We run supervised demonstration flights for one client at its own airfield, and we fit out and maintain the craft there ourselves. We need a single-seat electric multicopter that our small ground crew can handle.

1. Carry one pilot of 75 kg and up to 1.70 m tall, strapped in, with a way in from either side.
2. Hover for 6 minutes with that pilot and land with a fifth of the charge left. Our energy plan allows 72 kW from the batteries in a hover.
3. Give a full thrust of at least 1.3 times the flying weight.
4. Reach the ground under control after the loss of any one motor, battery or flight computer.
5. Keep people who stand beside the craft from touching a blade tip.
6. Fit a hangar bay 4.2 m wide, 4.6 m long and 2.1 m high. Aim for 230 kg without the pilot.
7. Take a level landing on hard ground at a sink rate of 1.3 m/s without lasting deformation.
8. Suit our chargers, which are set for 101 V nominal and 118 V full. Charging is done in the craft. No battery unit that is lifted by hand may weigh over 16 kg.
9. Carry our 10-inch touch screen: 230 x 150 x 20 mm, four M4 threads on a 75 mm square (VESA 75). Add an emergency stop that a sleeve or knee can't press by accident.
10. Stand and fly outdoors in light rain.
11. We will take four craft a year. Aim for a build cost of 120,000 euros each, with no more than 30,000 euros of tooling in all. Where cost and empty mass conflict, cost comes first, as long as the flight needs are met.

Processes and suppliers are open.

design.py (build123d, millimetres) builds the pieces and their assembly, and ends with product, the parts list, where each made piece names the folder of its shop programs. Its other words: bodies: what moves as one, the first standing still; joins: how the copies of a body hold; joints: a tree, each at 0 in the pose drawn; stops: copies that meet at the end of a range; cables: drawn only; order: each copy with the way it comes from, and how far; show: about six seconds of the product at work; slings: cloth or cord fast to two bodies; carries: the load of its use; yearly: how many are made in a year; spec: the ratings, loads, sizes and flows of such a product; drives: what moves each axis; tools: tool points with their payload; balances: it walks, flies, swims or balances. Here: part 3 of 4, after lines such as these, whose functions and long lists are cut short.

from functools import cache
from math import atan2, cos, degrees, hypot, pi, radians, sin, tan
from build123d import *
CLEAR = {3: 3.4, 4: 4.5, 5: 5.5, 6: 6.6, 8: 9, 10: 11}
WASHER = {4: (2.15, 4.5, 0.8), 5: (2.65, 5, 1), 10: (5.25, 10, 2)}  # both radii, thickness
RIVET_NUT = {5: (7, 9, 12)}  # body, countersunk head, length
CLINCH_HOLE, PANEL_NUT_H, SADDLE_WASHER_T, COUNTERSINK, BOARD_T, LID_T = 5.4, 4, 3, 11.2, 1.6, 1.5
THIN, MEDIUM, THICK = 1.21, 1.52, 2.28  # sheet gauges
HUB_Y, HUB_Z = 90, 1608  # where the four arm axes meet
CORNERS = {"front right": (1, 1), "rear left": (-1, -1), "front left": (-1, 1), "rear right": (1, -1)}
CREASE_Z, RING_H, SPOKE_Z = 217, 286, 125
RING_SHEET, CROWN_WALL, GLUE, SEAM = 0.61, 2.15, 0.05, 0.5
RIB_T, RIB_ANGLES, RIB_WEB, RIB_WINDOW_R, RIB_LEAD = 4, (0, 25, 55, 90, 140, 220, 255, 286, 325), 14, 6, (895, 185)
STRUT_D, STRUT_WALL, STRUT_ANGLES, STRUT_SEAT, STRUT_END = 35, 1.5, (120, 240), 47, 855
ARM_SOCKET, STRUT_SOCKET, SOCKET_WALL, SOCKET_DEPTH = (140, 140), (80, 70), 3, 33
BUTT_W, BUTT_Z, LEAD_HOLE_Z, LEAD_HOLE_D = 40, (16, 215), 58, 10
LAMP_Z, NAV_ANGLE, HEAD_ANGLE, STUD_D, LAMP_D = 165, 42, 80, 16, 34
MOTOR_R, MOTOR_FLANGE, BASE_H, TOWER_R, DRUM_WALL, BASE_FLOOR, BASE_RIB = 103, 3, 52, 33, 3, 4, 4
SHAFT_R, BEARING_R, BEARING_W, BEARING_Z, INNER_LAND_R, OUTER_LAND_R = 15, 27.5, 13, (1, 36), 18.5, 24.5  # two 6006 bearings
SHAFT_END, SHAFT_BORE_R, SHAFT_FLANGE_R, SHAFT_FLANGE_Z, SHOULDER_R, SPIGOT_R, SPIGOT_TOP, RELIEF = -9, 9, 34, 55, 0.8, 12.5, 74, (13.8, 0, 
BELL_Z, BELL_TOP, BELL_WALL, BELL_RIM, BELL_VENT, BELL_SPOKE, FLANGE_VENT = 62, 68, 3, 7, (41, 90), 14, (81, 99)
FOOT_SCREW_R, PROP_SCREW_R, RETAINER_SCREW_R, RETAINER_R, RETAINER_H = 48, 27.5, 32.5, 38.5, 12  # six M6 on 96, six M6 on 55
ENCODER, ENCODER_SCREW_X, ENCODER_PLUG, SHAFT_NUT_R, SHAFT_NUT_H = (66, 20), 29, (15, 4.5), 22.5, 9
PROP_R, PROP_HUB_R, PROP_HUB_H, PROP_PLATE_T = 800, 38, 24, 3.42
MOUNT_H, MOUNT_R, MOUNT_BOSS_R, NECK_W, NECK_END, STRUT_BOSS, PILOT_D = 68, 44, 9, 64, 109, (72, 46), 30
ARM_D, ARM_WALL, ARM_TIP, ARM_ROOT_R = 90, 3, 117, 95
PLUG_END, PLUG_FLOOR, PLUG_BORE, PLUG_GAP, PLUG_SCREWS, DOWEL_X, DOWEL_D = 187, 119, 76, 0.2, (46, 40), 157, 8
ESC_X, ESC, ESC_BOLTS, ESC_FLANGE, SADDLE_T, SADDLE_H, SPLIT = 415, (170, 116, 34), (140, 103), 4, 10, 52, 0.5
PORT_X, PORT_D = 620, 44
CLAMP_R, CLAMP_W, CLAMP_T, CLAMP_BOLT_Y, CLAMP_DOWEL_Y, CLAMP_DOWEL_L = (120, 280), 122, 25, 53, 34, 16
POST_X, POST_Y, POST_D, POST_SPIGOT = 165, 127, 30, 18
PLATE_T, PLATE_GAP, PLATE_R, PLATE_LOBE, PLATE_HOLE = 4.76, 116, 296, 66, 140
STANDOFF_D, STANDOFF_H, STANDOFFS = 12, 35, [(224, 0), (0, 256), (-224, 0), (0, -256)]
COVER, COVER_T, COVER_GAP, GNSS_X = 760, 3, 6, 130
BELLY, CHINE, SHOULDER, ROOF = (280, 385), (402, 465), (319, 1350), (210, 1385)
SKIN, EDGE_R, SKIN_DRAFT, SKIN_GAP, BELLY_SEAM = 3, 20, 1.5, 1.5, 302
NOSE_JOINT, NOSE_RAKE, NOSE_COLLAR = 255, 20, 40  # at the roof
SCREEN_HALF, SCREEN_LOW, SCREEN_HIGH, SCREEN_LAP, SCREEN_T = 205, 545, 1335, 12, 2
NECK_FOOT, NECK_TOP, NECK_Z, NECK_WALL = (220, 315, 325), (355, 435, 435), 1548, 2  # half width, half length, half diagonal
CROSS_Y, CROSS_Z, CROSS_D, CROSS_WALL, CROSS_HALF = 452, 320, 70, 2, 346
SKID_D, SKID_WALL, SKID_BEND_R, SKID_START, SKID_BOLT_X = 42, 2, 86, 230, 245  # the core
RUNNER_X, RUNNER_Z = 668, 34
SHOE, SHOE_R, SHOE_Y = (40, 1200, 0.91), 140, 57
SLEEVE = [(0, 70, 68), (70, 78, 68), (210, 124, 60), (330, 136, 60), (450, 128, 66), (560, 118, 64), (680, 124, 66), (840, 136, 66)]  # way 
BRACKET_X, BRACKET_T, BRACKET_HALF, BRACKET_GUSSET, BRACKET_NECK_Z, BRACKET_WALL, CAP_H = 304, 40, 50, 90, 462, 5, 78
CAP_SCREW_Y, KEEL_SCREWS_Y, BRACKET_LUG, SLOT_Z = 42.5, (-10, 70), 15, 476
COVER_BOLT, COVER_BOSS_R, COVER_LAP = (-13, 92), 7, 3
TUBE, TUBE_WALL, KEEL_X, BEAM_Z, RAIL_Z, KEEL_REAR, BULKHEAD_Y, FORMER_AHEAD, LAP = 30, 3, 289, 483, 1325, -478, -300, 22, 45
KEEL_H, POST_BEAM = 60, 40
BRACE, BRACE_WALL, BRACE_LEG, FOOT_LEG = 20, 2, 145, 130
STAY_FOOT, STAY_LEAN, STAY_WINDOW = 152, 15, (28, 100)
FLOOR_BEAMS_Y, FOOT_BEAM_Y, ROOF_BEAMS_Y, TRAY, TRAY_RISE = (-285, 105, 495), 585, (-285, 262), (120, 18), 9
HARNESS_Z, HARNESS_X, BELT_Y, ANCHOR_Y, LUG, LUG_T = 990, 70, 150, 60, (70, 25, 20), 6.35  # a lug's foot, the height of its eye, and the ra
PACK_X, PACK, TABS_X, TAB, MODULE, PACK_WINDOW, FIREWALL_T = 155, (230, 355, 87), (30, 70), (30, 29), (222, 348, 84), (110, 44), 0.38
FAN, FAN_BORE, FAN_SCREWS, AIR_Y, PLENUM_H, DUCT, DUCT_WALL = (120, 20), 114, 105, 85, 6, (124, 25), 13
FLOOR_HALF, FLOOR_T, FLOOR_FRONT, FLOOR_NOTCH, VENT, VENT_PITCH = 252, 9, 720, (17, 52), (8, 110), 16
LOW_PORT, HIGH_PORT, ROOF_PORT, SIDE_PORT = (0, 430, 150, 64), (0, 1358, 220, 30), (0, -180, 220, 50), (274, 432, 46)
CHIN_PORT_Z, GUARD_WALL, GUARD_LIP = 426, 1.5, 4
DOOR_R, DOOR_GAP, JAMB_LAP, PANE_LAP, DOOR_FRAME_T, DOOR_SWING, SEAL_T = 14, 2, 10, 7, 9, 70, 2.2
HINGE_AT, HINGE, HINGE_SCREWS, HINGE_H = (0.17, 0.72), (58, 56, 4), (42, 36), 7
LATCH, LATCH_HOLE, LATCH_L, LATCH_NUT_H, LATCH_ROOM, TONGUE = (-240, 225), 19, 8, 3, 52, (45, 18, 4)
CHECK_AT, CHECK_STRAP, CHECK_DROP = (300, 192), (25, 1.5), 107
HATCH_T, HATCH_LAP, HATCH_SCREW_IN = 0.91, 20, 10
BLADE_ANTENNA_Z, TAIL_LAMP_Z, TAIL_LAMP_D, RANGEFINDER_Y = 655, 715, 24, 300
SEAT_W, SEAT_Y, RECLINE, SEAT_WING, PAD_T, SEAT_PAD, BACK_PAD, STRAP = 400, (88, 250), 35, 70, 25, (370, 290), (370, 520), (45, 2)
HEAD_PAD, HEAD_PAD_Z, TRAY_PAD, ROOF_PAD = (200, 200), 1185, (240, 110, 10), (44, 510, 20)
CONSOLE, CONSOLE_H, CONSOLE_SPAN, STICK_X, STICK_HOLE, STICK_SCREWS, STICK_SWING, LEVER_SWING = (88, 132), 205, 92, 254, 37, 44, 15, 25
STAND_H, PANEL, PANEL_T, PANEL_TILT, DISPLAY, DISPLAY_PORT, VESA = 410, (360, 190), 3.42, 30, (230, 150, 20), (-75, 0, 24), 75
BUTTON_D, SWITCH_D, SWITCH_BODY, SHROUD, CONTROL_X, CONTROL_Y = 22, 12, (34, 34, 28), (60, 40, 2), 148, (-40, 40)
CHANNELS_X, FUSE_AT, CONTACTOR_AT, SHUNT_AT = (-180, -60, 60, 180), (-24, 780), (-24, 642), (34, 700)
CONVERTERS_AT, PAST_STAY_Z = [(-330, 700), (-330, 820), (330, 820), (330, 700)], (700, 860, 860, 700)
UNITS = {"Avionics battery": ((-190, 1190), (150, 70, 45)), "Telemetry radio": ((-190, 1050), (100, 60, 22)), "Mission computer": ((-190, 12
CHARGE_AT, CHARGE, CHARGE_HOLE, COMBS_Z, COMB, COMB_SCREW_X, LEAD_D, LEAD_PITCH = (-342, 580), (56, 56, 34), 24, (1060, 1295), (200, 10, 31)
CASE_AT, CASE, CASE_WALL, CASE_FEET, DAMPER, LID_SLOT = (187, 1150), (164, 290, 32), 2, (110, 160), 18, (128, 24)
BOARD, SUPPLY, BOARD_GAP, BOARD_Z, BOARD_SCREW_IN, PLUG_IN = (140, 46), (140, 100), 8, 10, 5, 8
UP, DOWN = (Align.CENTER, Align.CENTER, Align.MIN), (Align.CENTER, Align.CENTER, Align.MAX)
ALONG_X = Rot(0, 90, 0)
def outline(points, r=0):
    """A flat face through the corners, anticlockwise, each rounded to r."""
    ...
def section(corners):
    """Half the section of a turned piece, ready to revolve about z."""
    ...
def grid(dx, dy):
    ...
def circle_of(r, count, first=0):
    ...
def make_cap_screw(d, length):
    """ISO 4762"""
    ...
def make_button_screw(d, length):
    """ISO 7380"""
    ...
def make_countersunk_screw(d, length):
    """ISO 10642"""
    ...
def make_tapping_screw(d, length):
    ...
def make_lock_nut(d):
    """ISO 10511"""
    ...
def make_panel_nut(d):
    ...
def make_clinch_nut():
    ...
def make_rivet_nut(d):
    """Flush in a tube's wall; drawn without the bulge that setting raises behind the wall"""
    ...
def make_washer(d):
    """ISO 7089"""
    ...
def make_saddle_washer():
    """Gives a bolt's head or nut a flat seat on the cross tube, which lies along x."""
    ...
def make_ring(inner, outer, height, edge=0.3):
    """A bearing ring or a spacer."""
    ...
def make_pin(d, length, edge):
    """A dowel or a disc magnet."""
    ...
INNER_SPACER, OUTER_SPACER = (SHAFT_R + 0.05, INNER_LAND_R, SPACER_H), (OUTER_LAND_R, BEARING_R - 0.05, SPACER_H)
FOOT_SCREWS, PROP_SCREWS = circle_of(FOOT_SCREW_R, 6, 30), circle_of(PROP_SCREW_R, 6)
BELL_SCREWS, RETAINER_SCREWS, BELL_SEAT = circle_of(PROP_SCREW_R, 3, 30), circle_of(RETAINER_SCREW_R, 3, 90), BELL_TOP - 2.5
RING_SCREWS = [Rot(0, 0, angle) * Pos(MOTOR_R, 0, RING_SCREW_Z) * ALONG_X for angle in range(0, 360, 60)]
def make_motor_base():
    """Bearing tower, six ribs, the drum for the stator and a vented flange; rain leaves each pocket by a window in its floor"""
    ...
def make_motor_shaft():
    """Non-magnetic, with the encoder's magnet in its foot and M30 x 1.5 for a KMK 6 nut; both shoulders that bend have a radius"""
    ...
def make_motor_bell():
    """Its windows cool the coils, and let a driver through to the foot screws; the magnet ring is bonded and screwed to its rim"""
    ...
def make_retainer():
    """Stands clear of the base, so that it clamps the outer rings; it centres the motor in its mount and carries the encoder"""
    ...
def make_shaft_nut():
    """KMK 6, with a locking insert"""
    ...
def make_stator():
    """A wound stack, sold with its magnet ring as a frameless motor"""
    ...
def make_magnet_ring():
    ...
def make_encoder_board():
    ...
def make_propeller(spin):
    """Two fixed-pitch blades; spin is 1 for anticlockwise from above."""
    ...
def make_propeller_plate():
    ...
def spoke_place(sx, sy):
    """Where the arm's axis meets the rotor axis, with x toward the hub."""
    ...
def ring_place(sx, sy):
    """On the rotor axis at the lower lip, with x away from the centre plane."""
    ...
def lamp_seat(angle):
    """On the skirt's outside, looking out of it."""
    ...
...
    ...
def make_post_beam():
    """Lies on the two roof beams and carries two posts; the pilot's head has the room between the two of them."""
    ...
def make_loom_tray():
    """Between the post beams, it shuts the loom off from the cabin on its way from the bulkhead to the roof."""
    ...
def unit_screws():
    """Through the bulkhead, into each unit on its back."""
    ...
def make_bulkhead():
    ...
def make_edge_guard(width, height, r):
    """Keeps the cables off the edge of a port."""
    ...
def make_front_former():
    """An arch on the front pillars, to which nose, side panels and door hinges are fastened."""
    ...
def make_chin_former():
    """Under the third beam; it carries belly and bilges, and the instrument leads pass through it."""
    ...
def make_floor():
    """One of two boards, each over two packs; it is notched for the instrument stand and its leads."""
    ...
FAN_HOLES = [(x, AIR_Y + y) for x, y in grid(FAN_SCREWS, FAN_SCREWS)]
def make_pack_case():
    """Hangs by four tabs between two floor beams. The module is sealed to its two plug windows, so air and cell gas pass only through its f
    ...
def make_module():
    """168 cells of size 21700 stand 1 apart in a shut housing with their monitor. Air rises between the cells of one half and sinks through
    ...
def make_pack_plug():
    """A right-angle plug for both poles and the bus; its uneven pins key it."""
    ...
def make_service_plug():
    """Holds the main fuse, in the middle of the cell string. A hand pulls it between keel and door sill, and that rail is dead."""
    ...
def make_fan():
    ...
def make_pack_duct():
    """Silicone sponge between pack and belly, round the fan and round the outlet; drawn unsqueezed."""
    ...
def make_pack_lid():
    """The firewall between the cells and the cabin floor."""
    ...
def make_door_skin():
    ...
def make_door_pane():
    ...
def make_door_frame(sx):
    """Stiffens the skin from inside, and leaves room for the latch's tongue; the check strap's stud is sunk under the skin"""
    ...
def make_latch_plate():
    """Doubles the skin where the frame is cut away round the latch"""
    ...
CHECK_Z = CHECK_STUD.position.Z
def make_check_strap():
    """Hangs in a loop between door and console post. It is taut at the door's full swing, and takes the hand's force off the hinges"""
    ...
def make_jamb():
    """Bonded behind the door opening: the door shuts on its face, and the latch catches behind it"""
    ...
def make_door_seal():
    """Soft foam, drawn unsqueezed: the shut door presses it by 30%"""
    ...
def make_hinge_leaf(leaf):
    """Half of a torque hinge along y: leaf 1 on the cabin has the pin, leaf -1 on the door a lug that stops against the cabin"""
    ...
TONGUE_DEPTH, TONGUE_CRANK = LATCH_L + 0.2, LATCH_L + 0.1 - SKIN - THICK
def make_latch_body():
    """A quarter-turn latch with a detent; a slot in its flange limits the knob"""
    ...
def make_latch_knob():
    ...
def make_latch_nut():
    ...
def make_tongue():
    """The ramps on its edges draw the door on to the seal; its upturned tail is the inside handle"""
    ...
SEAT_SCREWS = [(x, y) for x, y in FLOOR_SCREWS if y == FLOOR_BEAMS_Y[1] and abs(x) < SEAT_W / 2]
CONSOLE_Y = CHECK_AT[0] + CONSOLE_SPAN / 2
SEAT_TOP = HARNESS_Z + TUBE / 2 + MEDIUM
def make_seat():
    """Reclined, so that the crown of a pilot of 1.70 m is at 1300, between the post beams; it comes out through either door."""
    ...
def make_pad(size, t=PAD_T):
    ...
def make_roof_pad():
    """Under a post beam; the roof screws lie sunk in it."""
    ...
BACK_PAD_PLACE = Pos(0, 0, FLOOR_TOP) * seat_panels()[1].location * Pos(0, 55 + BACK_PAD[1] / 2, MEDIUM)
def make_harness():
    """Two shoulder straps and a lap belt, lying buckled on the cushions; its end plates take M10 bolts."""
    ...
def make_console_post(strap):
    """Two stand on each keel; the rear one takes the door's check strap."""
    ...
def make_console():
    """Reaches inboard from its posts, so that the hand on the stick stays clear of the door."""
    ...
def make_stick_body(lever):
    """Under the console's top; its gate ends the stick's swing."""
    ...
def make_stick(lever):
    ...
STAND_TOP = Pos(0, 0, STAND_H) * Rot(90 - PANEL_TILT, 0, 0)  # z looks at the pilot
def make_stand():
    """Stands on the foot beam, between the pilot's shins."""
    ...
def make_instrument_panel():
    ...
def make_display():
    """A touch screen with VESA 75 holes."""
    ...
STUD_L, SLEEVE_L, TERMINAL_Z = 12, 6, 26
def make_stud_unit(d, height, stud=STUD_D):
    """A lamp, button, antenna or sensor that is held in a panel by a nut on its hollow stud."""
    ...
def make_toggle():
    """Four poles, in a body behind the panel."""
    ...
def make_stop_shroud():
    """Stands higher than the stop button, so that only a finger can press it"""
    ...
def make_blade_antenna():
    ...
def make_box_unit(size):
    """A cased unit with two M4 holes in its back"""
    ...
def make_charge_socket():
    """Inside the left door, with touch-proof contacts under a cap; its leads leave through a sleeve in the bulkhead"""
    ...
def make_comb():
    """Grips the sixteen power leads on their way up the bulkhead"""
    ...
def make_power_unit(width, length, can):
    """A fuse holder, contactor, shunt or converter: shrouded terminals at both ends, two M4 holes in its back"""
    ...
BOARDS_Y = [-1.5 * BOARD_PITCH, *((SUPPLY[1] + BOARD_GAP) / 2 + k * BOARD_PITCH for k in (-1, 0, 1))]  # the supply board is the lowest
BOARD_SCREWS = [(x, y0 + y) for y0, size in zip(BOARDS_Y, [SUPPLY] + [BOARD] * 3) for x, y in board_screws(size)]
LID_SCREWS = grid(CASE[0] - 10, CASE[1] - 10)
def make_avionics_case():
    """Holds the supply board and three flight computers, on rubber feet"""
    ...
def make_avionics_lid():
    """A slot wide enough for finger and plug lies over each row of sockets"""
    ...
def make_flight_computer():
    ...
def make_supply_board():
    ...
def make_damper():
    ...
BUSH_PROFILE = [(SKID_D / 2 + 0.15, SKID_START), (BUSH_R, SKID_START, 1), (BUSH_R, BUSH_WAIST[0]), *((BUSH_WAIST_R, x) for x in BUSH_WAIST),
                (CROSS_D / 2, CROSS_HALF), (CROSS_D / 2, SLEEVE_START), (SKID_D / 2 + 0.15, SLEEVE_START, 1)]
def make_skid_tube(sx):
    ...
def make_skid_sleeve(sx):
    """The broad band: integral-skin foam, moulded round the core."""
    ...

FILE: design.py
def make_skid_shoe():
    """Bonded under the runner, it takes the wear, and is cut off and renewed"""
    return make_rolled_strip(SHOE_R, *SHOE)


def make_cross_tube():
    with BuildPart() as p:
        with BuildSketch(Plane.YZ):
            Circle(CROSS_D / 2)
            Circle(CROSS_D / 2 - CROSS_WALL, mode=Mode.SUBTRACT)
        extrude(amount=CROSS_HALF, both=True)
        with Locations(*(Pos(x, 0, 0) * Rot(90, 0, 0) for x in (-SKID_BOLT_X, SKID_BOLT_X))):
            Hole(CLEAR[8] / 2)
    return p.part


def make_skid_bush():
    """Bears the skid's end in the cross tube on two lands"""
    with BuildPart() as p:
        revolve(section(BUSH_PROFILE))
        with Locations(Pos(0, 0, SKID_BOLT_X) * Rot(90, 0, 0)):
            Hole(CLEAR[8] / 2)
    return p.part


def bracket_pocket(hand, grow=0):
    neck, half, w = BRACKET_NECK_Z - CROSS_Z, BRACKET_HALF, BRACKET_WALL
    corners = [(w - half, 42), (half - w - 6, 42), (BRACKET_GUSSET - w, 86), (BRACKET_GUSSET - w, neck - w), (-26, neck - w), (w - half, neck - 17)]
    return outline(inset([(hand * y, z) for y, z in corners], -grow), 7 + grow)


def bracket_hollow(hand):
    """The pocket, with a boss left standing for the cover's bolt."""
    with BuildSketch() as s:
        add(bracket_pocket(hand))
        with Locations((hand * COVER_BOLT[0], COVER_BOLT[1])):
            Circle(COVER_BOSS_R, mode=Mode.SUBTRACT)
    return Plane.YZ * s.sketch


def make_bracket_cover():
    """Closes a bracket's inboard side."""
    with BuildPart() as p:
        with BuildSketch():
            add(bracket_pocket(1, COVER_LAP))
            with Locations(COVER_BOLT):
                Circle(CLEAR[5] / 2, mode=Mode.SUBTRACT)
        extrude(amount=MEDIUM / 2, both=True)
    return p.part


def make_bracket(hand):
    """From the cross tube up to the keel: x outward, and its gusset toward the cabin's middle."""
    top, neck, half = DECK_Z - CROSS_Z, BRACKET_NECK_Z - CROSS_Z, BRACKET_HALF
    side = [(-half, SPLIT), (half, SPLIT), (half, 48), (BRACKET_GUSSET, 84), (BRACKET_GUSSET, top), (-26, top), (-26, neck + 4), (-half, neck - 12)]
    with BuildPart() as p:
        with BuildSketch(Plane.YZ) as s:
            add(outline([(hand * y, z) for y, z in side]))
            fillet([v for v in s.vertices() if (hand * v.X, v.Y) in (side[2], side[6])], 10)
        extrude(amount=BRACKET_T)
        extrude(bracket_hollow(hand), amount=BRACKET_T - BRACKET_WALL, mode=Mode.SUBTRACT)
        with Locations(Pos(0, hand * COVER_BOLT[0], COVER_BOLT[1]) * ALONG_X):
            Hole(CLEAR[5] / 2)
        with Locations((BRACKET_LUG, 0, neck)):
            Box(BRACKET_T, 300, 100, align=(Align.MIN, Align.CENTER, Align.MIN), mode=Mode.SUBTRACT)
        with Locations(ALONG_X):
            Hole(CROSS_D / 2)
        with Locations(*(Pos(0, hand * y, BEAM_Z - CROSS_Z) * ALONG_X for y in KEEL_SCREWS_Y)):
            Hole(4)
        with Locations(*((BRACKET_T / 2, y, SPLIT) for y in (-CAP_SCREW_Y, CAP_SCREW_Y))):
            Cylinder(4, 26, align=UP, mode=Mode.SUBTRACT)
    return p.part


def make_bracket_cap():
    with BuildPart() as p:
        with Locations((BRACKET_T / 2, 0, -SPLIT)):
            Box(BRACKET_T, 2 * BRACKET_HALF, CAP_H, align=DOWN)
        with Locations(ALONG_X):
            Hole(CROSS_D / 2)
        with BuildSketch(Plane.YZ):
            with Locations((0, -57)):
                RectangleRounded(68, 32, 7)
        extrude(amount=BRACKET_T - BRACKET_WALL, mode=Mode.SUBTRACT)
        with Locations(*((BRACKET_T / 2, y) for y in (-CAP_SCREW_Y, CAP_SCREW_Y))):
            Hole(CLEAR[8] / 2)
    return p.part


# ---------------------------------------------------------------- where the copies sit

FLIP = Rot(180, 0, 0)
SIDES = (1, -1)
RINGS = list(CORNERS.values())
HANDS = [sx * sy for sx, sy in RINGS]
HUBS, SPOKES, LIPS = ([place(*corner) for corner in RINGS] for place in (hub_place, spoke_place, ring_place))
DRIVES = [spoke * side for spoke in SPOKES for side in (Pos(), FLIP)]  # upper, then lower
MOTORS = [drive * Pos(0, 0, MOUNT_H / 2) for drive in DRIVES]
SPINS = [hand * level for hand in HANDS for level in SIDES]  # 1 is anticlockwise from above
PROPS = [spoke * Pos(0, 0, level * (MOUNT_H / 2 + BELL_TOP + PROP_HUB_H / 2)) * Rot(0, 0, 60 * hand * level) for spoke, hand in zip(SPOKES, HANDS) for level in SIDES]
STRUTS = [spoke * Rot(0, 0, angle) for spoke in SPOKES for angle in STRUT_ANGLES]
RIBS = [lip * Rot(0, 0, hand * angle) * Rot(90, 0, 0) for lip, hand in zip(LIPS, HANDS) for angle in RIB_ANGLES]
FRONT = [k for k, (_, sy) in enumerate(RINGS) if sy > 0]
NAV_LAMPS, HEAD_LAMPS = ([LIPS[k] * lamp_seat(HANDS[k] * angle) for k in FRONT] for angle in (NAV_ANGLE, HEAD_ANGLE))
CLAMPS = [[hub * Pos(r, 0, HUB_Z + r * RISE) for hub in HUBS] for r in CLAMP_R]
OVER = Rot(0, 180, 0)
BUTTS = [spoke * Rot(0, 0, angle + 60) for spoke in SPOKES for angle in (0, *STRUT_ANGLES)]
RAIL_FOOT, PILLAR_DEPTH = RAIL_Z - TUBE / 2, TUBE / cos(radians(NOSE_RAKE))
KNEES = brace_places(BULKHEAD_Y + TUBE, RAIL_FOOT, -90, 90)
FOOT_BRACES, HEAD_BRACES = brace_places(front_y(KEEL_TOP) - PILLAR_DEPTH, KEEL_TOP, 90 + NOSE_RAKE, 90 - NOSE_RAKE, FOOT_LEG), brace_places(front_y(RAIL_FOOT) - PILLAR_DEPTH, RAIL_FOOT, 180, 90 + NOSE_RAKE)
TRAY_PLACE = Pos(0, ROOF_BEAMS_Y[0] + TUBE / 2 + SEAM, RAIL_Z + TUBE / 2) * Rot(TRAY_RISE, 0, 0)
COVER_Z = PLATE_Z[1] + PLATE_T + STANDOFF_H
GNSS = [Pos(x, HUB_Y, COVER_Z + COVER_T) for x in (GNSS_X, -GNSS_X)]
ESC_SEAT = Pos(ESC_X, SADDLE_H, 0) * Rot(-90, 0, 0)
PACKS = [Pos(*at, DECK_Z - PACK[2]) for at in PACKS_AT]
MODULES = [pack * Pos(0, 0, THIN) * Rot(0, 0, 0 if pack.position.X > 0 else 180) for pack in PACKS]
BRACKETS = [Pos(sx * BRACKET_X, sy * CROSS_Y, CROSS_Z) * Rot(0, 0, 90 - 90 * sx) for sx, sy in RINGS]
BRACKET_COVERS = [Plane((sx * (BRACKET_X - MEDIUM / 2), sy * CROSS_Y, CROSS_Z), x_dir=(0, -sy, 0), z_dir=(-sy, 0, 0)).location for sx, sy in RINGS]
COVER_BOLTS = [Pos(sx * BRACKET_X, sy * (CROSS_Y - COVER_BOLT[0]), CROSS_Z + COVER_BOLT[1]) * Rot(0, 90 * sx, 0) for sx, sy in RINGS]
SKID_ENDS = [Pos(0, sy * CROSS_Y, CROSS_Z) * Rot(0, 90 * sx, 0) for sx, sy in RINGS]
HINGES = [spot(side_plane, sx, at, 0, turn) for sx in SIDES for at, turn in hinge_places()]
LATCHES = [spot(side_plane, sx, LATCH, 0, 180) for sx in SIDES]
CHECKS = [Pos(0, CHECK_AT[0], 0) * Rot(0, 0, 90 - 90 * sx) for sx in SIDES]
CHECK_POSTS, CHECK_STUDS = [at * Pos(KEEL_X + TUBE / 2, 0, CHECK_Z) * ALONG_X for at in CHECKS], [spot(side_plane, sx, CHECK_AT, MEDIUM + DOOR_FRAME_T) * FLIP for sx in SIDES]
STICKS = [Pos(sx * STICK_X, CONSOLE_Y, KEEL_TOP + CONSOLE_H) for sx in SIDES]
# Each harness bolt as the seat of its first washer and the thickness that it clamps
LAP_ENDS = [(Pos(sx * (KEEL_X + LUG_T / 2), ANCHOR_Y, KEEL_TOP + LUG[1]) * Rot(0, 90 * sx, 0), LUG_T + STRAP[1]) for sx in SIDES]
SHOULDER_ENDS = [(Pos(sx * HARNESS_X, FLOOR_BEAMS_Y[0], SEAT_TOP + STRAP[1]), STRAP[1] + MEDIUM + TUBE) for sx in SIDES]
BELT_BACKS = [at * Pos(0, 0, -grip) * FLIP for at, grip in LAP_ENDS + SHOULDER_ENDS]
BARE_SCREWS = [at for at in FLOOR_SCREWS if at not in SEAT_SCREWS]
STAND = Pos(0, FOOT_BEAM_Y, FLOOR_Z)
DASH = STAND * STAND_TOP
SWITCHES, BUTTONS = ([DASH * Pos(x, y, PANEL_T) for x in (-CONTROL_X, CONTROL_X)] for y in CONTROL_Y)
BACK = BULKHEAD_PLANE.offset(THIN).location
CHARGE_SEAT = BULKHEAD_PLANE.location * Pos(CHARGE_AT) * FLIP
FUSES, CONTACTORS, SHUNTS = ([BACK * Pos(x0 + dx, z) for x0 in CHANNELS_X] for dx, z in (FUSE_AT, CONTACTOR_AT, SHUNT_AT))
CONVERTERS = [BACK * Pos(at) for at in CONVERTERS_AT]
FUSE, CONTACTOR, SHUNT, CONVERTER = (56, 100, 0), (56, 84, 64), (28, 90, 0), (44, 90, 0)
BOX = BACK * Pos(*CASE_AT, DAMPER)
BOARDS = [BOX * Pos(0, y, BOARD_Z) for y in BOARDS_Y]
RANGEFINDER = Pos(0, RANGEFINDER_Y, BELLY[1]) * FLIP
# Each panel nut as the seat of its unit and the panel's thickness
NUTS_16 = [*((lamp, RING_SHEET + 0.06) for lamp in NAV_LAMPS + HEAD_LAMPS), *((at, COVER_T) for at in GNSS), (under_tail(BLADE_ANTENNA_Z), SKIN), (under_tail(TAIL_LAMP_Z), SKIN), (RANGEFINDER, SKIN)]
SKID_BOLTS = [Pos(sx * SKID_BOLT_X, sy * CROSS_Y, CROSS_Z) * Rot(-90 * sy, 0, 0) for sx, sy in RINGS]


if __name__ == "__main__":
    inner_skirt, ring_rib, ring_crown, ring_lip, link, joiner = {hand: make_skirt(True, hand) for hand in SIDES}, make_rib(), make_crown(), make_lip(), make_link(), make_joiner()
    arm_liner, strut_liner, arm_socket, strut_socket = make_liner(ARM_D), make_liner(STRUT_D), make_socket(ARM_D, ARM_SOCKET, False), make_socket(STRUT_D, STRUT_SOCKET, True)
    base, shaft, bell, retainer, shaft_nut, stator, magnet_ring, encoder = make_motor_base(), make_motor_shaft(), make_motor_bell(), make_retainer(), make_shaft_nut(), make_stator(), make_magnet_ring(), make_encoder_board()
    inner_ring, outer_ring, inner_spacer, outer_spacer = make_ring(SHAFT_R, 19.5, BEARING_W, 1), make_ring(19.8, BEARING_R, BEARING_W, 1), make_ring(*INNER_SPACER), make_ring(*OUTER_SPACER)
    propeller, prop_plate, magnet, dowel = {spin: make_propeller(spin) for spin in SIDES}, make_propeller_plate(), make_pin(6, 3, 0.2), make_pin(DOWEL_D, ARM_D, 0.8)
    mount, plug, arm, strut, grommet, saddle, controller = make_mount(), make_plug(), {hand: make_arm(hand) for hand in SIDES}, make_strut(), make_grommet(), make_saddle(), make_controller()
    low_clamp, high_clamp, hub_plate, post, standoff = make_hub_clamp(CLAMP_H[0]), make_hub_clamp(CLAMP_H[1]), make_hub_plate(), make_post(), make_standoff()
    rear_pillar, front_pillar, top_rail, floor_beam, roof_beam = make_rear_pillar(), make_front_pillar(), make_top_rail(), make_floor_beam(), make_roof_beam()
    pack_case, module, pack_lid, pack_plug, hatch = make_pack_case(), make_module(), make_pack_lid(), make_pack_plug(), make_hatch()
    door_skin, door_pane, latch_plate, jamb, door_seal, check_strap = make_door_skin(), make_door_pane(), make_latch_plate(), make_jamb(), make_door_seal(), make_check_strap()
    cabin_leaf, door_leaf, latch_body, latch_knob, latch_nut, tongue, clinch_nut = make_hinge_leaf(1), make_hinge_leaf(-1), make_latch_body(), make_latch_knob(), make_latch_nut(), make_tongue(), make_clinch_nut()
    cross_tube, skid_bush, bracket, bracket_cap = make_cross_tube(), make_skid_bush(), {hand: make_bracket(hand) for hand in SIDES}, make_bracket_cap()
    floor, strap_post, console_post, comb, hatch_frame, saddle_washer, stud = make_floor(), make_console_post(True), make_console_post(False), make_comb(), make_hatch_frame(), make_saddle_washer(), make_countersunk_screw(5, 20)
    butt_strap, hub_dowel, post_beam, belt_lug, brace = make_butt_strap(), make_pin(DOWEL_D, CLAMP_DOWEL_L, 0.8), make_post_beam(), make_belt_lug(), cache(make_brace)
    fan, pack_duct, service_plug, converter, rear_stay = make_fan(), make_pack_duct(), make_service_plug(), make_power_unit(*CONVERTER), make_rear_stay()
    head_pad, roof_pad, skid_shoe, bracket_cover = make_pad(HEAD_PAD), make_roof_pad(), make_skid_shoe(), make_bracket_cover()
    washer, rivet_nut = cache(make_washer), cache(make_rivet_nut)
    console, toggle, lamp, gnss, damper, computer = make_console(), make_toggle(), make_stud_unit(LAMP_D, 16), make_stud_unit(70, 20), make_damper(), make_flight_computer()

    fuse, contactor, shunt, side_guard = make_power_unit(*FUSE), make_power_unit(*CONTACTOR), make_power_unit(*SHUNT), make_edge_guard(SIDE_PORT[2], SIDE_PORT[2], SIDE_PORT[2] / 2)
    cap, button, tapping, lock_nut, panel_nut = cache(make_cap_screw), cache(make_button_screw), cache(make_tapping_screw), cache(make_lock_nut), cache(make_panel_nut)

    assembly = Compound(children=[
        Pos(KEEL_X, 0, KEEL_Z) * make_keel(1),  # Right keel-1
        Pos(-KEEL_X, 0, KEEL_Z) * make_keel(-1),  # Left keel-1
        *[Pos(0, y, top - TUBE / 2) * floor_beam for y, top in BEAM_TOPS.items()],  # Floor beam
        *[Pos(sx * KEEL_X, FLOOR_BEAMS_Y[0], KEEL_TOP) * rear_pillar for sx in SIDES],  # Rear pillar
        *[Pos(sx * KEEL_X, front_y(KEEL_TOP + PILLAR_H / 2) - PILLAR_DEPTH / 2, KEEL_TOP + PILLAR_H / 2) * Rot(NOSE_RAKE, 0, 0) * front_pillar for sx in SIDES],  # Front pillar
        *[Pos(sx * KEEL_X, 0, RAIL_Z) * top_rail for sx in SIDES],  # Top rail
        *[Pos(0, y, RAIL_Z) * roof_beam for y in ROOF_BEAMS_Y],  # Roof beam
        *[Pos(sx * POST_X, 0, POST_BEAM_Z) * post_beam for sx in SIDES],  # Post beam
        TRAY_PLACE * make_loom_tray(),  # Loom tray-1
        *[at * brace(90) for at in KNEES],  # Knee brace
        *[Pos(sx * KEEL_X, BULKHEAD_Y - STAY_FOOT, KEEL_TOP) * Rot(-STAY_LEAN, 0, 0) * rear_stay for sx in SIDES],  # Rear stay
        *[at * brace(90 - NOSE_RAKE, FOOT_LEG) for at in FOOT_BRACES],  # Foot brace
        *[at * brace(90 + NOSE_RAKE) for at in HEAD_BRACES],  # Head brace
        *[Pos(sx * KEEL_X - LUG_T / 2, ANCHOR_Y, KEEL_TOP) * Plane.YZ.location * belt_lug for sx in SIDES],  # Belt lug
        Pos(0, FLOOR_BEAMS_Y[0], HARNESS_Z) * make_harness_beam(),  # Harness beam-1
        *[at * Pos(KEEL_X, 0, KEEL_TOP) * strap_post for at in CHECKS],  # Rear console post
        *[Pos(sx * KEEL_X, CONSOLE_Y + CONSOLE_SPAN / 2, KEEL_TOP) * console_post for sx in SIDES],  # Front console post
        *[at * Rot(0, 0, 90 - 90 * sx) * console for at, sx in zip(STICKS, SIDES)],  # Console
        STAND * make_stand(),  # Instrument stand-1
        DASH * make_instrument_panel(),  # Instrument panel-1
        *[at * rivet_nut(5) for at in [Pos(x, y, BEAM_TOPS[y]) for x, y in FLOOR_SCREWS] + CHECK_POSTS],  # Rivet nut
        Pos() * make_bulkhead(),  # Bulkhead-1
        BACK * Pos(LOW_PORT[:2]) * make_edge_guard(*LOW_PORT[2:], 10),  # Low port guard-1
        BACK * Pos(HIGH_PORT[:2]) * make_edge_guard(*HIGH_PORT[2:], 10),  # High port guard-1
        *[at * side_guard for at in [*(BACK * Pos(sx * SIDE_PORT[0], SIDE_PORT[1]) for sx in SIDES), CHIN_PLANE.location * Pos(0, CHIN_PORT_Z, THIN)]],  # Side port guard
        Pos() * make_front_former(),  # Front former-1
        Pos() * make_chin_former(),  # Chin former-1
        *[Pos(0, 0, FLOOR_Z + FLOOR_T / 2) * side * floor for side in (Pos(), OVER)],  # Floor
        *[Pos(*at, FLOOR_TOP) * washer(5) for at in BARE_SCREWS],  # Floor washer
        *[Pos(*at, FLOOR_TOP + WASHER[5][2]) * button(5, 25) for at in BARE_SCREWS],  # Floor screw
        *[pack * pack_case for pack in PACKS],  # Pack case
        *[at * module for at in MODULES],  # Cell module
        *[at * Pos(0, 0, MODULE[2]) * pack_lid for at in MODULES],  # Pack lid
        *[at * pack_plug for at in MODULES],  # Pack plug
        *[at * Rot(0, 0, 180) * service_plug for at in MODULES],  # Service plug
        *[pack * Pos(0, AIR_Y) * fan for pack in PACKS],  # Pack fan
        *[pack * Pos(x, y, -FAN[1]) * FLIP * button(4, 30) for pack in PACKS for x, y in FAN_HOLES],  # Fan screw
        *[pack * Pos(0, 0, -DUCT[1]) * pack_duct for pack in PACKS],  # Pack duct
        Pos() * make_belly(),  # Belly-1
        Pos() * make_side_panel(1),  # Right side panel-1
        Pos() * make_side_panel(-1),  # Left side panel-1
        Pos() * make_tail(),  # Tail-1
        NOSE_FRAME.location * make_nose(),  # Nose-1
        Pos() * make_windscreen(),  # Windscreen-1
        Pos() * make_neck(),  # Neck-1
        Pos(*ROOF_PORT[:2], ROOF[1] + NECK_WALL) * make_loom_collar(),  # Loom collar-1
        *[layer(quarter_plane, sx, -HATCH_T, HATCH_T) * hatch for sx in SIDES],  # Hatch
        *[spot(quarter_plane, sx, at, -HATCH_T) * button(4, 8) for sx in SIDES for at in hatch_screws()],  # Hatch screw
        *[layer(quarter_plane, sx, SKIN, THIN) * hatch_frame for sx in SIDES],  # Hatch frame
        *[spot(quarter_plane, sx, at, SKIN + THIN) * FLIP * clinch_nut for sx in SIDES for at in hatch_screws()],  # Hatch nut
        *[layer(side_plane, sx, SKIN, THICK) * jamb for sx in SIDES],  # Jamb
        *[layer(side_plane, sx, SKIN - SEAL_T, SEAL_T) * door_seal for sx in SIDES],  # Door seal
        *[layer(side_plane, sx, 0, MEDIUM) * door_skin for sx in SIDES],  # Door skin
        *[layer(side_plane, sx, MEDIUM, SCREEN_T) * door_pane for sx in SIDES],  # Door pane
        layer(side_plane, 1, MEDIUM, DOOR_FRAME_T) * make_door_frame(1),  # Right door frame-1
        layer(side_plane, -1, MEDIUM, DOOR_FRAME_T) * make_door_frame(-1),  # Left door frame-1
        *[layer(side_plane, sx, MEDIUM, THICK) * latch_plate for sx in SIDES],  # Latch plate
        *[at * check_strap for at in CHECKS],  # Check strap
        *[at * Pos(0, 0, -DOOR_FRAME_T) * FLIP * stud for at in CHECK_STUDS],  # Strap stud
        *[at * Pos(0, 0, CHECK_STRAP[1]) * washer(5) for at in CHECK_POSTS + CHECK_STUDS],  # Strap washer
        *[at * Pos(0, 0, CHECK_STRAP[1] + WASHER[5][2]) * button(5, 16) for at in CHECK_POSTS],  # Strap screw
        *[at * Pos(0, 0, CHECK_STRAP[1] + WASHER[5][2]) * lock_nut(5) for at in CHECK_STUDS],  # Strap nut
        *[at * cabin_leaf for at in HINGES],  # Hinge cabin leaf
        *[at * door_leaf for at in HINGES],  # Hinge door leaf
        *[spot(side_plane, sx, at, -HINGE[2]) * button(4, 12) for sx in SIDES for at in hinge_screws(1)],  # Hinge screw
        *[spot(side_plane, sx, at, SKIN + GLUE + THIN) * FLIP * clinch_nut for sx in SIDES for at in hinge_screws(1)],  # Clinch nut
        *[spot(side_plane, sx, at, -HINGE[2]) * button(4, 22) for sx in SIDES for at in hinge_screws(-1)],  # Door screw
        *[spot(side_plane, sx, at, MEDIUM + DOOR_FRAME_T) * FLIP * washer(4) for sx in SIDES for at in hinge_screws(-1)],  # Door washer
        *[spot(side_plane, sx, at, MEDIUM + DOOR_FRAME_T + WASHER[4][2]) * FLIP * lock_nut(4) for sx in SIDES for at in hinge_screws(-1)],  # Door nut
        *[at * latch_body for at in LATCHES],  # Latch body
        *[at * latch_knob for at in LATCHES],  # Latch knob
        *[at * Pos(0, 0, -MEDIUM - THICK) * FLIP * latch_nut for at in LATCHES],  # Latch nut
        *[at * Pos(0, 0, -TONGUE_DEPTH) * FLIP * tongue for at in LATCHES],  # Latch tongue
        *[at * Pos(0, 0, -TONGUE_DEPTH - TONGUE[2]) * FLIP * button(5, 8) for at in LATCHES],  # Tongue screw
        Pos(0, 0, FLOOR_TOP) * make_seat(),  # Seat-1
        *[Pos(*at, FLOOR_TOP + MEDIUM) * button(5, 25) for at in SEAT_SCREWS],  # Seat screw
        Pos(0, SEAT_Y[0] + SEAT_PAD[1] / 2, FLOOR_TOP + MEDIUM) * make_pad(SEAT_PAD),  # Seat pad-1
        BACK_PAD_PLACE * make_pad(BACK_PAD),  # Back pad-1
        *[BULKHEAD_PLANE.location * Pos(0, HEAD_PAD_Z, -layers * PAD_T) * head_pad for layers in (1, 2)],  # Head pad
        TRAY_PLACE * Pos(0, TRAY[0] / 2, -TRAY_PAD[2]) * make_pad(TRAY_PAD[:2], TRAY_PAD[2]),  # Tray pad-1
        *[Pos(sx * POST_X, 0, POST_BEAM_Z - POST_BEAM / 2 - ROOF_PAD[2]) * roof_pad for sx in SIDES],  # Roof pad
        Pos() * make_harness(),  # Harness-1
        *[at * washer(10) for at in [at for at, _ in LAP_ENDS + SHOULDER_ENDS] + BELT_BACKS],  # Harness washer
        *[at * Pos(0, 0, WASHER[10][2]) * cap(10, 30) for at, _ in LAP_ENDS],  # Harness screw
        *[at * Pos(0, 0, WASHER[10][2]) * cap(10, 55) for at, _ in SHOULDER_ENDS],  # Shoulder bolt
        *[at * Pos(0, 0, WASHER[10][2]) * lock_nut(10) for at in BELT_BACKS],  # Harness nut
        STICKS[0] * make_stick_body(False),  # Joystick body-1
        STICKS[0] * make_stick(False),  # Joystick-1
        STICKS[1] * make_stick_body(True),  # Lever body-1
        STICKS[1] * make_stick(True),  # Altitude lever-1
        *[at * Pos(x, y, PLATE_T) * button(4, 12) for at in STICKS for x, y in grid(STICK_SCREWS, STICK_SCREWS)],  # Stick screw
        DASH * Pos(0, 0, PANEL_T) * make_display(),  # Touch screen-1
        *[DASH * Pos(x, y) * FLIP * button(4, 10) for x, y in grid(VESA, VESA)],  # Screen screw
        BUTTONS[0] * make_stud_unit(30, 12, BUTTON_D),  # Landing button-1
        BUTTONS[1] * make_stop_shroud(),  # Stop shroud-1
        BUTTONS[1] * Pos(0, 0, SHROUD[2]) * make_stud_unit(40, 24, BUTTON_D),  # Stop button-1
        *[at * Pos(0, 0, -PANEL_T) * FLIP * panel_nut(BUTTON_D) for at in BUTTONS],  # Button nut
        *[at * toggle for at in SWITCHES],  # Master switch
        *[at * panel_nut(SWITCH_D) for at in SWITCHES],  # Switch nut
        *[at * fuse for at in FUSES],  # Fuse
        *[at * contactor for at in CONTACTORS],  # Contactor
        *[at * shunt for at in SHUNTS],  # Shunt
        *[at * converter for at in CONVERTERS],  # Converter
        BACK * Pos(UNITS["Avionics battery"][0]) * make_box_unit(UNITS["Avionics battery"][1]),  # Avionics battery-1
        BACK * Pos(UNITS["Telemetry radio"][0]) * make_box_unit(UNITS["Telemetry radio"][1]),  # Telemetry radio-1
        BACK * Pos(UNITS["Mission computer"][0]) * make_box_unit(UNITS["Mission computer"][1]),  # Mission computer-1
        CHARGE_SEAT * make_charge_socket(),  # Charge socket-1
        *[BACK * Pos(at) * button(4, 8) for at in CHARGE_SCREWS],  # Socket screw
        *[BACK * Pos(0, z) * comb for z in COMBS_Z],  # Cable comb
        *[BACK * Pos(x, z, -THIN) * FLIP * tapping(3.5, 9.5) for x, z in COMB_SCREWS],  # Comb screw
        *[BACK * Pos(x, z, -THIN) * FLIP * button(4, 8) for x, z in unit_screws()],  # Bulkhead screw
        *[BOX * Pos(x, y, -DAMPER) * damper for x, y in grid(*CASE_FEET)],  # Damper
        *[BOX * Pos(x, y, CASE_WALL) * button(4, 8) for x, y in grid(*CASE_FEET)],  # Damper screw
        BOX * make_avionics_case(),  # Avionics case-1
        BOX * Pos(0, 0, CASE[2]) * make_avionics_lid(),  # Avionics lid-1
        *[BOX * Pos(x, y, CASE[2] + LID_T) * tapping(2.9, 9.5) for x, y in LID_SCREWS],  # Lid screw
        BOARDS[0] * make_supply_board(),  # Supply board-1
        *[at * computer for at in BOARDS[1:]],  # Flight computer
        *[BOX * Pos(x, y, BOARD_Z + BOARD_T) * tapping(2.9, 9.5) for x, y in BOARD_SCREWS],  # Board screw
        NAV_LAMPS[0] * lamp,  # Green lamp-1
        NAV_LAMPS[1] * lamp,  # Red lamp-1
        *[at * lamp for at in HEAD_LAMPS],  # Head lamp
        *[at * gnss for at in GNSS],  # Satellite receiver
        under_tail(BLADE_ANTENNA_Z) * make_blade_antenna(),  # Blade antenna-1
        under_tail(TAIL_LAMP_Z) * make_stud_unit(TAIL_LAMP_D, 12),  # Tail lamp-1
        RANGEFINDER * make_stud_unit(36, 14),  # Rangefinder-1
        *[at * Pos(0, 0, -t) * FLIP * panel_nut(STUD_D) for at, t in NUTS_16],  # Panel nut
        *[at * bracket[-1] for at in BRACKETS[:2]],  # Skid bracket A
        *[at * bracket[1] for at in BRACKETS[2:]],  # Skid bracket B
        *[Pos(sx * (BRACKET_X - 3), y, BEAM_Z) * Rot(0, -90 * sx, 0) * cap(8, 16) for sx in SIDES for y in KEEL_SCREWS],  # Keel screw
        *[at * bracket_cover for at in BRACKET_COVERS],  # Bracket cover
        *[at * Pos(0, 0, -MEDIUM) * FLIP * button(5, 50) for at in COVER_BOLTS],  # Bracket bolt
        *[at * Pos(0, 0, BRACKET_T) * lock_nut(5) for at in COVER_BOLTS],  # Bracket nut
        *[at * bracket_cap for at in BRACKETS],  # Bracket cap
        *[at * Pos(BRACKET_T / 2, sy * CAP_SCREW_Y, -SPLIT - CAP_H) * FLIP * cap(8, 100) for at in BRACKETS for sy in SIDES],  # Cap screw
        *[Pos(0, sy * CROSS_Y, CROSS_Z) * cross_tube for sy in SIDES],  # Cross tube
        *[at * skid_bush for at in SKID_ENDS],  # Skid bush
        Pos() * make_skid_tube(1),  # Right skid tube-1
        Pos() * make_skid_tube(-1),  # Left skid tube-1
        Pos() * make_skid_sleeve(1),  # Right skid sleeve-1
        Pos() * make_skid_sleeve(-1),  # Left skid sleeve-1
        *[Pos(sx * RUNNER_X, SHOE_Y, RUNNER_Z - SLEEVE[-1][2] / 2 - GLUE + SHOE_R) * Rot(90, 0, -90) * skid_shoe for sx in SIDES],  # Skid shoe
        *[at * side * saddle_washer for side in (Pos(), FLIP) for at in SKID_BOLTS],  # Saddle washer
        *[at * Pos(0, 0, CROSS_D / 2 + SADDLE_WASHER_T) * cap(8, 90) for at in SKID_BOLTS],  # Skid bolt
        *[at * FLIP * Pos(0, 0, CROSS_D / 2 + SADDLE_WASHER_T) * lock_nut(8) for at in SKID_BOLTS],  # Skid nut
        *[Pos(x, HUB_Y + y, POST_BEAM_Z + POST_BEAM / 2) * post for x, y in POSTS],  # Post
        *[Pos(x, HUB_Y + y, POST_BEAM_Z - POST_BEAM / 2) * FLIP * cap(10, 25) for x, y in POSTS],  # Roof screw
        *[Pos(x, HUB_Y + y, PLATE_Z[0] + PLATE_T) * cap(10, 25) for x, y in POSTS],  # Post screw
        *[Pos(0, HUB_Y, z) * hub_plate for z in PLATE_Z],  # Hub plate
        *[at * low_clamp for at in CLAMPS[0] + [at * OVER for at in CLAMPS[1]]],  # Low clamp
        *[at * high_clamp for at in CLAMPS[1] + [at * OVER for at in CLAMPS[0]]],  # High clamp
        *[Pos(x, HUB_Y + y, z) * hub_dowel for z in (PLATE_Z[0], PLATE_Z[1] + PLATE_T - CLAMP_DOWEL_L) for x, y in HUB_DOWELS],  # Hub dowel
        *[Pos(x, HUB_Y + y, PLATE_Z[1] + PLATE_T) * cap(8, 140) for x, y in HUB_BOLTS],  # Hub bolt
        *[Pos(x, HUB_Y + y, PLATE_Z[0]) * FLIP * lock_nut(8) for x, y in HUB_BOLTS],  # Hub nut
        *[Pos(x, HUB_Y + y, PLATE_Z[1] + PLATE_T) * standoff for x, y in STANDOFFS],  # Standoff
        *[Pos(x, HUB_Y + y, PLATE_Z[1]) * FLIP * button(5, 12) for x, y in STANDOFFS],  # Standoff screw
        Pos(0, HUB_Y, COVER_Z) * make_hub_cover(),  # Hub cover-1
        *[Pos(x, HUB_Y + y, COVER_Z + COVER_T) * button(5, 12) for x, y in STANDOFFS],  # Cover screw
        *[spoke * arm[1] for spoke in SPOKES[:2]],  # Arm A
        *[spoke * arm[-1] for spoke in SPOKES[2:]],  # Arm B
        *[spoke * mount for spoke in SPOKES],  # Motor mount
        *[spoke * ALONG_X * plug for spoke in SPOKES],  # Arm plug
        *[spoke * Pos(PLUG_FLOOR, y, z) * ALONG_X * cap(8, 25) for spoke in SPOKES for y, z in grid(*PLUG_SCREWS)],  # Plug screw
        *[spoke * Pos(DOWEL_X, 0, -ARM_D / 2) * dowel for spoke in SPOKES],  # Dowel
        *[at * Pos(PORT_X, 0, 0) * Rot(-90, 0, 0) * grommet for at in DRIVES],  # Grommet
        *[at * Pos(ESC_X + s * ESC_BOLTS[0] / 2, 0, 0) * Rot(90, 0, 0) * saddle for at in DRIVES for s in SIDES],  # Saddle
        *[at * ESC_SEAT * controller for at in DRIVES],  # Motor controller
        *[at * ESC_SEAT * Pos(x, y, ESC_FLANGE) * cap(5, 120) for at in DRIVES[::2] for x, y in grid(*ESC_BOLTS)],  # Saddle bolt
        *[at * ESC_SEAT * Pos(x, y, ESC_FLANGE) * lock_nut(5) for at in DRIVES[1::2] for x, y in grid(*ESC_BOLTS)],  # Saddle nut
        *[at * strut for at in STRUTS],  # Strut
        *[at * strut_socket for at in STRUTS],  # Strut socket
        *[spoke * arm_socket for spoke in SPOKES],  # Arm socket
        *[at * strut_liner for at in STRUTS],  # Strut liner
        *[spoke * arm_liner for spoke in SPOKES],  # Arm liner
        *[at * Pos(0, 0, sum(BUTT_Z) / 2 - SPOKE_Z) * butt_strap for at in BUTTS],  # Butt strap

        *[lip * ring_lip for lip in LIPS],  # Ring lip
        *[at * ring_rib for at in RIBS],  # Rib
        *[lip * link for lip in LIPS],  # Ring link
        *[lip * ring_crown for lip in LIPS],  # Crown
        *[lip * inner_skirt[1] for lip in LIPS[:2]],  # Inner skirt A
        *[lip * inner_skirt[-1] for lip in LIPS[2:]],  # Inner skirt B
        LIPS[0] * make_skirt(False, 1, True),  # Front right skirt-1
        LIPS[1] * make_skirt(False, 1),  # Rear left skirt-1
        LIPS[2] * make_skirt(False, -1, True),  # Front left skirt-1
        LIPS[3] * make_skirt(False, -1),  # Rear right skirt-1
        *[Pos(0, HUB_Y, HUB_Z) * Rot(0, 0, turn) * joiner for turn in (0, 180)],  # Ring joiner
        *[motor * base for motor in MOTORS],  # Motor base
        *[motor * Pos(x, y, BASE_FLOOR) * cap(6, 16) for motor in MOTORS for x, y in FOOT_SCREWS],  # Foot screw
        *[motor * stator for motor in MOTORS],  # Stator
        *[motor * Pos(0, 0, z) * outer_ring for motor in MOTORS for z in BEARING_Z],  # Bearing outer ring
        *[motor * Pos(0, 0, z) * inner_ring for motor in MOTORS for z in BEARING_Z],  # Bearing inner ring
        *[motor * Pos(0, 0, BEARING_Z[0] + BEARING_W) * outer_spacer for motor in MOTORS],  # Outer spacer
        *[motor * Pos(0, 0, BEARING_Z[0] + BEARING_W) * inner_spacer for motor in MOTORS],  # Inner spacer
        *[motor * retainer for motor in MOTORS],  # Bearing retainer
        *[motor * Pos(x, y, -RETAINER_H) * FLIP * cap(4, 20) for motor in MOTORS for x, y in RETAINER_SCREWS],  # Retainer screw
        *[motor * Pos(0, 0, -RETAINER_H - BOARD_T) * encoder for motor in MOTORS],  # Encoder board
        *[motor * Pos(x, y, -RETAINER_H - BOARD_T) * FLIP * cap(3, 8) for motor in MOTORS for x, y in circle_of(ENCODER_SCREW_X, 2)],  # Encoder screw
        *[motor * shaft for motor in MOTORS],  # Motor shaft
        *[motor * Pos(0, 0, SHAFT_END) * magnet for motor in MOTORS],  # Encoder magnet
        *[motor * Pos(0, 0, BEARING_Z[0] - SHAFT_NUT_H) * shaft_nut for motor in MOTORS],  # Shaft nut
        *[motor * bell for motor in MOTORS],  # Motor bell
        *[motor * Pos(x, y, BELL_SEAT) * button(4, 10) for motor in MOTORS for x, y in BELL_SCREWS],  # Bell screw
        *[motor * magnet_ring for motor in MOTORS],  # Magnet ring
        *[motor * at * button(4, 10) for motor in MOTORS for at in RING_SCREWS],  # Ring screw
        *[at * propeller[1] for at, spin in zip(PROPS, SPINS) if spin > 0],  # Anticlockwise propeller
        *[at * propeller[-1] for at, spin in zip(PROPS, SPINS) if spin < 0],  # Clockwise propeller
        *[motor * Pos(0, 0, BELL_TOP + PROP_HUB_H) * prop_plate for motor in MOTORS],  # Propeller plate
        *[motor * Pos(x, y, BELL_TOP + PROP_HUB_H + PROP_PLATE_T) * cap(6, 40) for motor in MOTORS for x, y in PROP_SCREWS],  # Propeller screw
    ])


# ---------------------------------------------------------------- product

T6, SHEET, BODY, BLACK, BARE = "aluminium 6061-T6", "aluminium 5052-H32", "#2b373e paint", "black paint", "aluminium"
MADE = {
    (T6, BARE): ["Right keel", "Left keel", "Floor beam", "Rear pillar", "Front pillar", "Top rail", "Roof beam", "Harness beam", "Hub plate", "Low clamp", "High clamp", "Post", "Standoff", "Arm plug",
                 "Outer spacer", "Inner spacer", "Bearing retainer", "Skid bush", "Rear console post", "Front console post", "Console", "Instrument stand", "Instrument panel",
                 "Post beam", "Knee brace", "Rear stay", "Foot brace", "Head brace", "Belt lug"],
    (T6, "#1b1c1e anodised"): ["Skid bracket A", "Skid bracket B", "Bracket cap", "Bracket cover", "Arm A", "Arm B", "Motor mount", "Saddle", "Strut", "Motor base", "Motor bell", "Propeller plate"],
    ("aluminium 7075-T6", "#1b1c1e anodised"): ["Cross tube"],
    (SHEET, BARE): ["Bulkhead", "Front former", "Chin former", "Pack case", "Latch plate", "Hatch frame", "Loom tray", "Butt strap"],
    (SHEET, BLACK): ["Jamb", "Seat"],
    (SHEET, BODY): ["Hatch", "Door skin", "Inner skirt A", "Inner skirt B", "Front right skirt", "Front left skirt", "Rear right skirt", "Rear left skirt"],
    ("aluminium 6063-T6", BODY): ["Ring lip"],
    (SHEET, "#17bfdc paint"): ["Strut liner", "Arm liner"],
    ("stainless steel 304", "stainless steel"): ["Motor shaft", "Pack lid", "Skid shoe"],
    ("alloy steel 42CrMo4", BLACK): ["Right skid tube", "Left skid tube"],
    ("ABS", BODY): ["Belly", "Right side panel", "Left side panel", "Tail", "Nose", "Neck", "Crown", "Hub cover"],
    ("ABS V0", "black plastic"): ["Avionics lid"],
    ("PC", "#242b30 clear"): ["Windscreen", "Door pane"],
    ("plywood", "plywood"): ["Rib"],
    ("plywood", BLACK): ["Floor", "Right door frame", "Left door frame"],
    ("PA12", "black plastic"): ["Strut socket", "Arm socket", "Ring link", "Avionics case", "Cable comb", "Loom collar"],
    ("PA12", BODY): ["Ring joiner"],
    ("foam", "#1d1d1f foam"): ["Right skid sleeve", "Left skid sleeve", "Seat pad", "Back pad", "Head pad", "Tray pad", "Roof pad", "Door seal", "Pack duct"],
    ("FR4", "green plastic"): ["Encoder board", "Flight computer", "Supply board"],
}
# Every machine screw that has no lock nut is set with threadlocker; the clamp bolts of the hub take 25 N m, its four cross bolts 10 N m
STANDARD = {
    "ISO7380 M4x8": ["Hatch screw", "Socket screw", "Bulkhead screw", "Damper screw"], "ISO7380 M4x10": ["Bell screw", "Ring screw", "Screen screw"], "ISO7380 M4x12": ["Hinge screw", "Stick screw"], "ISO7380 M4x22": ["Door screw"],
    "ISO7380 M5x8": ["Tongue screw"], "ISO7380 M5x12": ["Standoff screw", "Cover screw"], "ISO7380 M5x16": ["Strap screw"], "ISO7380 M5x25": ["Floor screw", "Seat screw"], "ISO7380 M4x30": ["Fan screw"], "ISO7380 M5x50": ["Bracket bolt"],
    "ISO4762 M3x8": ["Encoder screw"], "ISO4762 M4x20": ["Retainer screw"], "ISO4762 M5x120": ["Saddle bolt"], "ISO4762 M6x16": ["Foot screw"], "ISO4762 M6x40": ["Propeller screw"],
    "ISO4762 M8x16": ["Keel screw"], "ISO4762 M8x25": ["Plug screw"], "ISO4762 M8x90": ["Skid bolt"], "ISO4762 M8x100": ["Cap screw"], "ISO4762 M8x140": ["Hub bolt"], "ISO4762 M10x25": ["Roof screw", "Post screw"],
    "ISO4762 M10x30": ["Harness screw"], "ISO4762 M10x55": ["Shoulder bolt"], "ISO10511 M10": ["Harness nut"], "ISO7089 M10": ["Harness washer"],
    "ISO10511 M4": ["Door nut"], "ISO10511 M5": ["Saddle nut", "Strap nut", "Bracket nut"], "ISO10511 M8": ["Skid nut", "Hub nut"], "CLINCH M4": ["Clinch nut", "Hatch nut"], "TAPPING 2.9x9.5": ["Lid screw", "Board screw"], "TAPPING 3.5x9.5": ["Comb screw"],
    "ISO2338 8x16": ["Hub dowel"], "ISO2338 8x90": ["Dowel"], "ISO10642 M5x20": ["Strap stud"], "ISO7089 M4": ["Door washer"], "ISO7089 M5": ["Floor washer", "Strap washer"],
}


def thread(d, pitch, z0, z1, places=((0, 0),), male=False):
    return [{"male": male, "d": d, "pitch": pitch, "from": [x, y, z0], "to": [x, y, z1]} for x, y in places]


def unit(name, grams, finish="black plastic", material="PA6", threads=None):
    return {"bought": name, "grams": grams, "finish": finish, "material": material, **({"threads": threads} if threads else {})}


def box_unit(size, name, grams):
    return unit(name, grams, threads=thread(4, 0.7, 0, 10, circle_of(size[0] / 2 - 10, 2)))


STUD = {d: thread(d, 1, 0, -STUD_L, male=True) for d in (STUD_D, BUTTON_D)}
POWER_FEET, STICK_TAPS = thread(4, 0.7, 0, 10, ((0, -30), (0, 30))), thread(4, 0.7, 0, -10, grid(STICK_SCREWS, STICK_SCREWS))
MOTOR_KIT, HINGE_UNIT, LATCH_UNIT = "frameless outrunner motor 206 x 42, 36 slots 42 poles, 35 rpm/V, 120 V 9.5 kW, 16 kW peak", "torque hinge 58 x 56, 7 N m, with stop", "quarter-turn latch with detent, 19 mm hole"
JOYSTICK_UNIT, LEVER_UNIT = "dual-channel Hall joystick 5 V with two CAN ports, spring-centred, with twist grip", "dual-channel Hall lever 5 V with two CAN ports and friction brake"
BEARING_UNIT = "sealed deep-groove ball bearing 6006 C3, 30 x 55 x 13"
BOUGHT = {
    "Stator": unit(MOTOR_KIT, 2650, "copper", "electrical steel M270-35A"),
    "Magnet ring": unit(MOTOR_KIT, 1350, "blackened steel", "mild steel S235"),
    "Bearing outer ring": unit(BEARING_UNIT, 80, "steel", "bearing steel 100Cr6"), "Bearing inner ring": unit(BEARING_UNIT, 40, "steel", "bearing steel 100Cr6"),
    "Shaft nut": unit("self-locking bearing nut KMK 6, M30 x 1.5", 45, "steel", "mild steel S235", thread(2 * SHAFT_R, 1.5, 0, SHAFT_NUT_H)),
    "Encoder magnet": unit("neodymium magnet 6 x 3, diametrically magnetised", 0.6, "nickel", "sintered steel"),
    "Rivet nut": unit("countersunk rivet nut M5", 2, "zinc steel", "mild steel S235", thread(5, 0.8, -5, -RIVET_NUT[5][2])),
    "Saddle washer": unit("saddle washer M8 for a 70 tube", 3, BARE, T6),
    "Check strap": unit("door check strap, 25 mm webbing with steel eyelets", 12, "black fabric", "fabric"),
    "Latch tongue": unit("cranked steel cam 45 x 4 for a quarter-turn latch, with ramps and inside handle", 52, "zinc steel", "mild steel S235"),
    "Anticlockwise propeller": unit("carbon propeller 1600 x 640, anticlockwise", 1100, "#202224 plastic", "PA6-GF30"),
    "Clockwise propeller": unit("carbon propeller 1600 x 640, clockwise", 1100, "#202224 plastic", "PA6-GF30"),
    "Motor controller": unit("brushless motor controller 130 V 250 A, two isolated CAN ports and encoder input", 1000, "#1b1c1e anodised", T6),
    "Cell module": unit("air-cooled lithium-ion module 28S6P of tabless 21700 cells, 101 V 30 Ah 400 A, 440 A for 10 s, with protection, balancing, thermistors and fan output", 12400, "#2f5fa8 plastic",
                        threads=thread(4, 0.7, 0, 11, FAN_HOLES + [(x, -y) for x, y in FAN_HOLES])),
    "Pack plug": unit("latching battery plug, two poles 500 A and bus, right angle", 110, "orange plastic"),
    "Service plug": unit("latching service plug with main fuse 500 A 125 V DC", 110, "orange plastic"),
    "Pack fan": unit("fan 120 x 20, 12 V 6 W", 140),
    "Fuse": unit("two motor fuses 250 A, charge fuse 40 A and converter fuse 3 A, 125 V DC, in a shrouded holder", 200, threads=POWER_FEET),
    "Contactor": unit("contactor 500 A 200 V DC with built-in precharge stage, coil 24 V 2 W with suppressor", 430, threads=POWER_FEET),
    "Shunt": unit("current sensor 500 A with shrouded terminals, two CAN sockets", 110, threads=POWER_FEET),
    "Converter": unit("isolated DC/DC converter, 60 to 160 V in, 24 V 60 W out, short-circuit proof", 150, threads=POWER_FEET),
    "Avionics battery": box_unit(UNITS["Avionics battery"][1], "lithium-ion back-up battery 14.4 V 9 Ah with 24 V 0.5 A charger, protection and thermistor", 720),
    "Telemetry radio": box_unit(UNITS["Telemetry radio"][1], "telemetry radio 868 MHz 5 V 2 W", 110),
    "Mission computer": box_unit(UNITS["Mission computer"][1], "vision computer 12 to 24 V 10 W", 280),
    "Charge socket": box_unit(CHARGE, "charge socket 118 V, four pairs of 30 A, with interlock contact and cap", 140),
    "Damper": unit("rubber mount 16 x 18, M4 both ends", 7, "black rubber", "rubber", thread(4, 0.7, 0, 8) + thread(4, 0.7, DAMPER, DAMPER - 8)),
    "Grommet": unit("rubber grommet for a 44 mm hole", 4, "black rubber", "rubber EPDM"),
    "Low port guard": unit("rubber grommet strip, 410 long", 5, "black rubber", "rubber EPDM"),
    "High port guard": unit("rubber grommet strip, 480 long", 6, "black rubber", "rubber EPDM"),
    "Side port guard": unit("rubber grommet for a 46 mm hole", 2, "black rubber", "rubber EPDM"),
    "Green lamp": unit("LED navigation lamp, green, 12 to 24 V 2 W", 30, "#19c84a plastic", "PC", STUD[STUD_D]),
    "Red lamp": unit("LED navigation lamp, red, 12 to 24 V 2 W", 30, "#e01c24 plastic", "PC", STUD[STUD_D]),
    "Head lamp": unit("LED lamp, white, 12 to 24 V 2 W", 30, "white plastic", "PC", STUD[STUD_D]),
    "Tail lamp": unit("LED tail lamp, white, 12 to 24 V 1 W", 15, "white plastic", "PC", STUD[STUD_D]),
    "Satellite receiver": unit("GNSS receiver with antenna and compass, 5 V 0.5 W", 90, "white plastic", "ASA", STUD[STUD_D]),
    "Blade antenna": unit("blade antenna 868 MHz", 60, "white plastic", "ASA", STUD[STUD_D]),
    "Rangefinder": unit("laser rangefinder 5 V 0.6 W", 30, threads=STUD[STUD_D]),
    "Panel nut": unit("panel nut M16 x 1", 6, "nickel", "brass C360", thread(STUD_D, 1, 0, PANEL_NUT_H)),
    "Button nut": unit("panel nut M22 x 1", 8, "nickel", "brass C360", thread(BUTTON_D, 1, 0, PANEL_NUT_H)),
    "Switch nut": unit("panel nut M12 x 1", 4, "nickel", "brass C360", thread(SWITCH_D, 1, 0, PANEL_NUT_H)),
    "Landing button": unit("push button 22 mm, three poles, 24 V 2 A", 25, "yellow plastic", threads=STUD[BUTTON_D]),
    "Stop button": unit("latching emergency stop button 22 mm, four poles, 24 V 2 A, normally closed", 45, "red plastic", threads=STUD[BUTTON_D]),
    "Stop shroud": unit("shroud 60 x 40 for a 22 mm stop button", 20, "yellow plastic"),
    "Master switch": unit("locking toggle switch 12 mm, four poles, 24 V 10 A", 65, "nickel", "brass C360", thread(SWITCH_D, 1, 7, -PANEL_T, male=True)),
    "Touch screen": unit("touch screen 10 inch, 12 to 24 V 8 W", 620, threads=thread(4, 0.7, 0, 10, grid(VESA, VESA))),
    "Joystick body": unit(JOYSTICK_UNIT, 170, threads=STICK_TAPS), "Joystick": unit(JOYSTICK_UNIT, 90),
    "Lever body": unit(LEVER_UNIT, 170, threads=STICK_TAPS), "Altitude lever": unit(LEVER_UNIT, 50),
    "Harness": unit("four-point harness, 45 mm webbing with steel end plates and rotary buckle", 700, "#b3202a fabric", "fabric"),
    "Hinge cabin leaf": unit(HINGE_UNIT, 45, BLACK, "zinc"), "Hinge door leaf": unit(HINGE_UNIT, 35, BLACK, "zinc"),
    "Latch body": unit(LATCH_UNIT, 16, BLACK, "zinc", thread(LATCH_HOLE, 1, 0, -LATCH_L, male=True)),
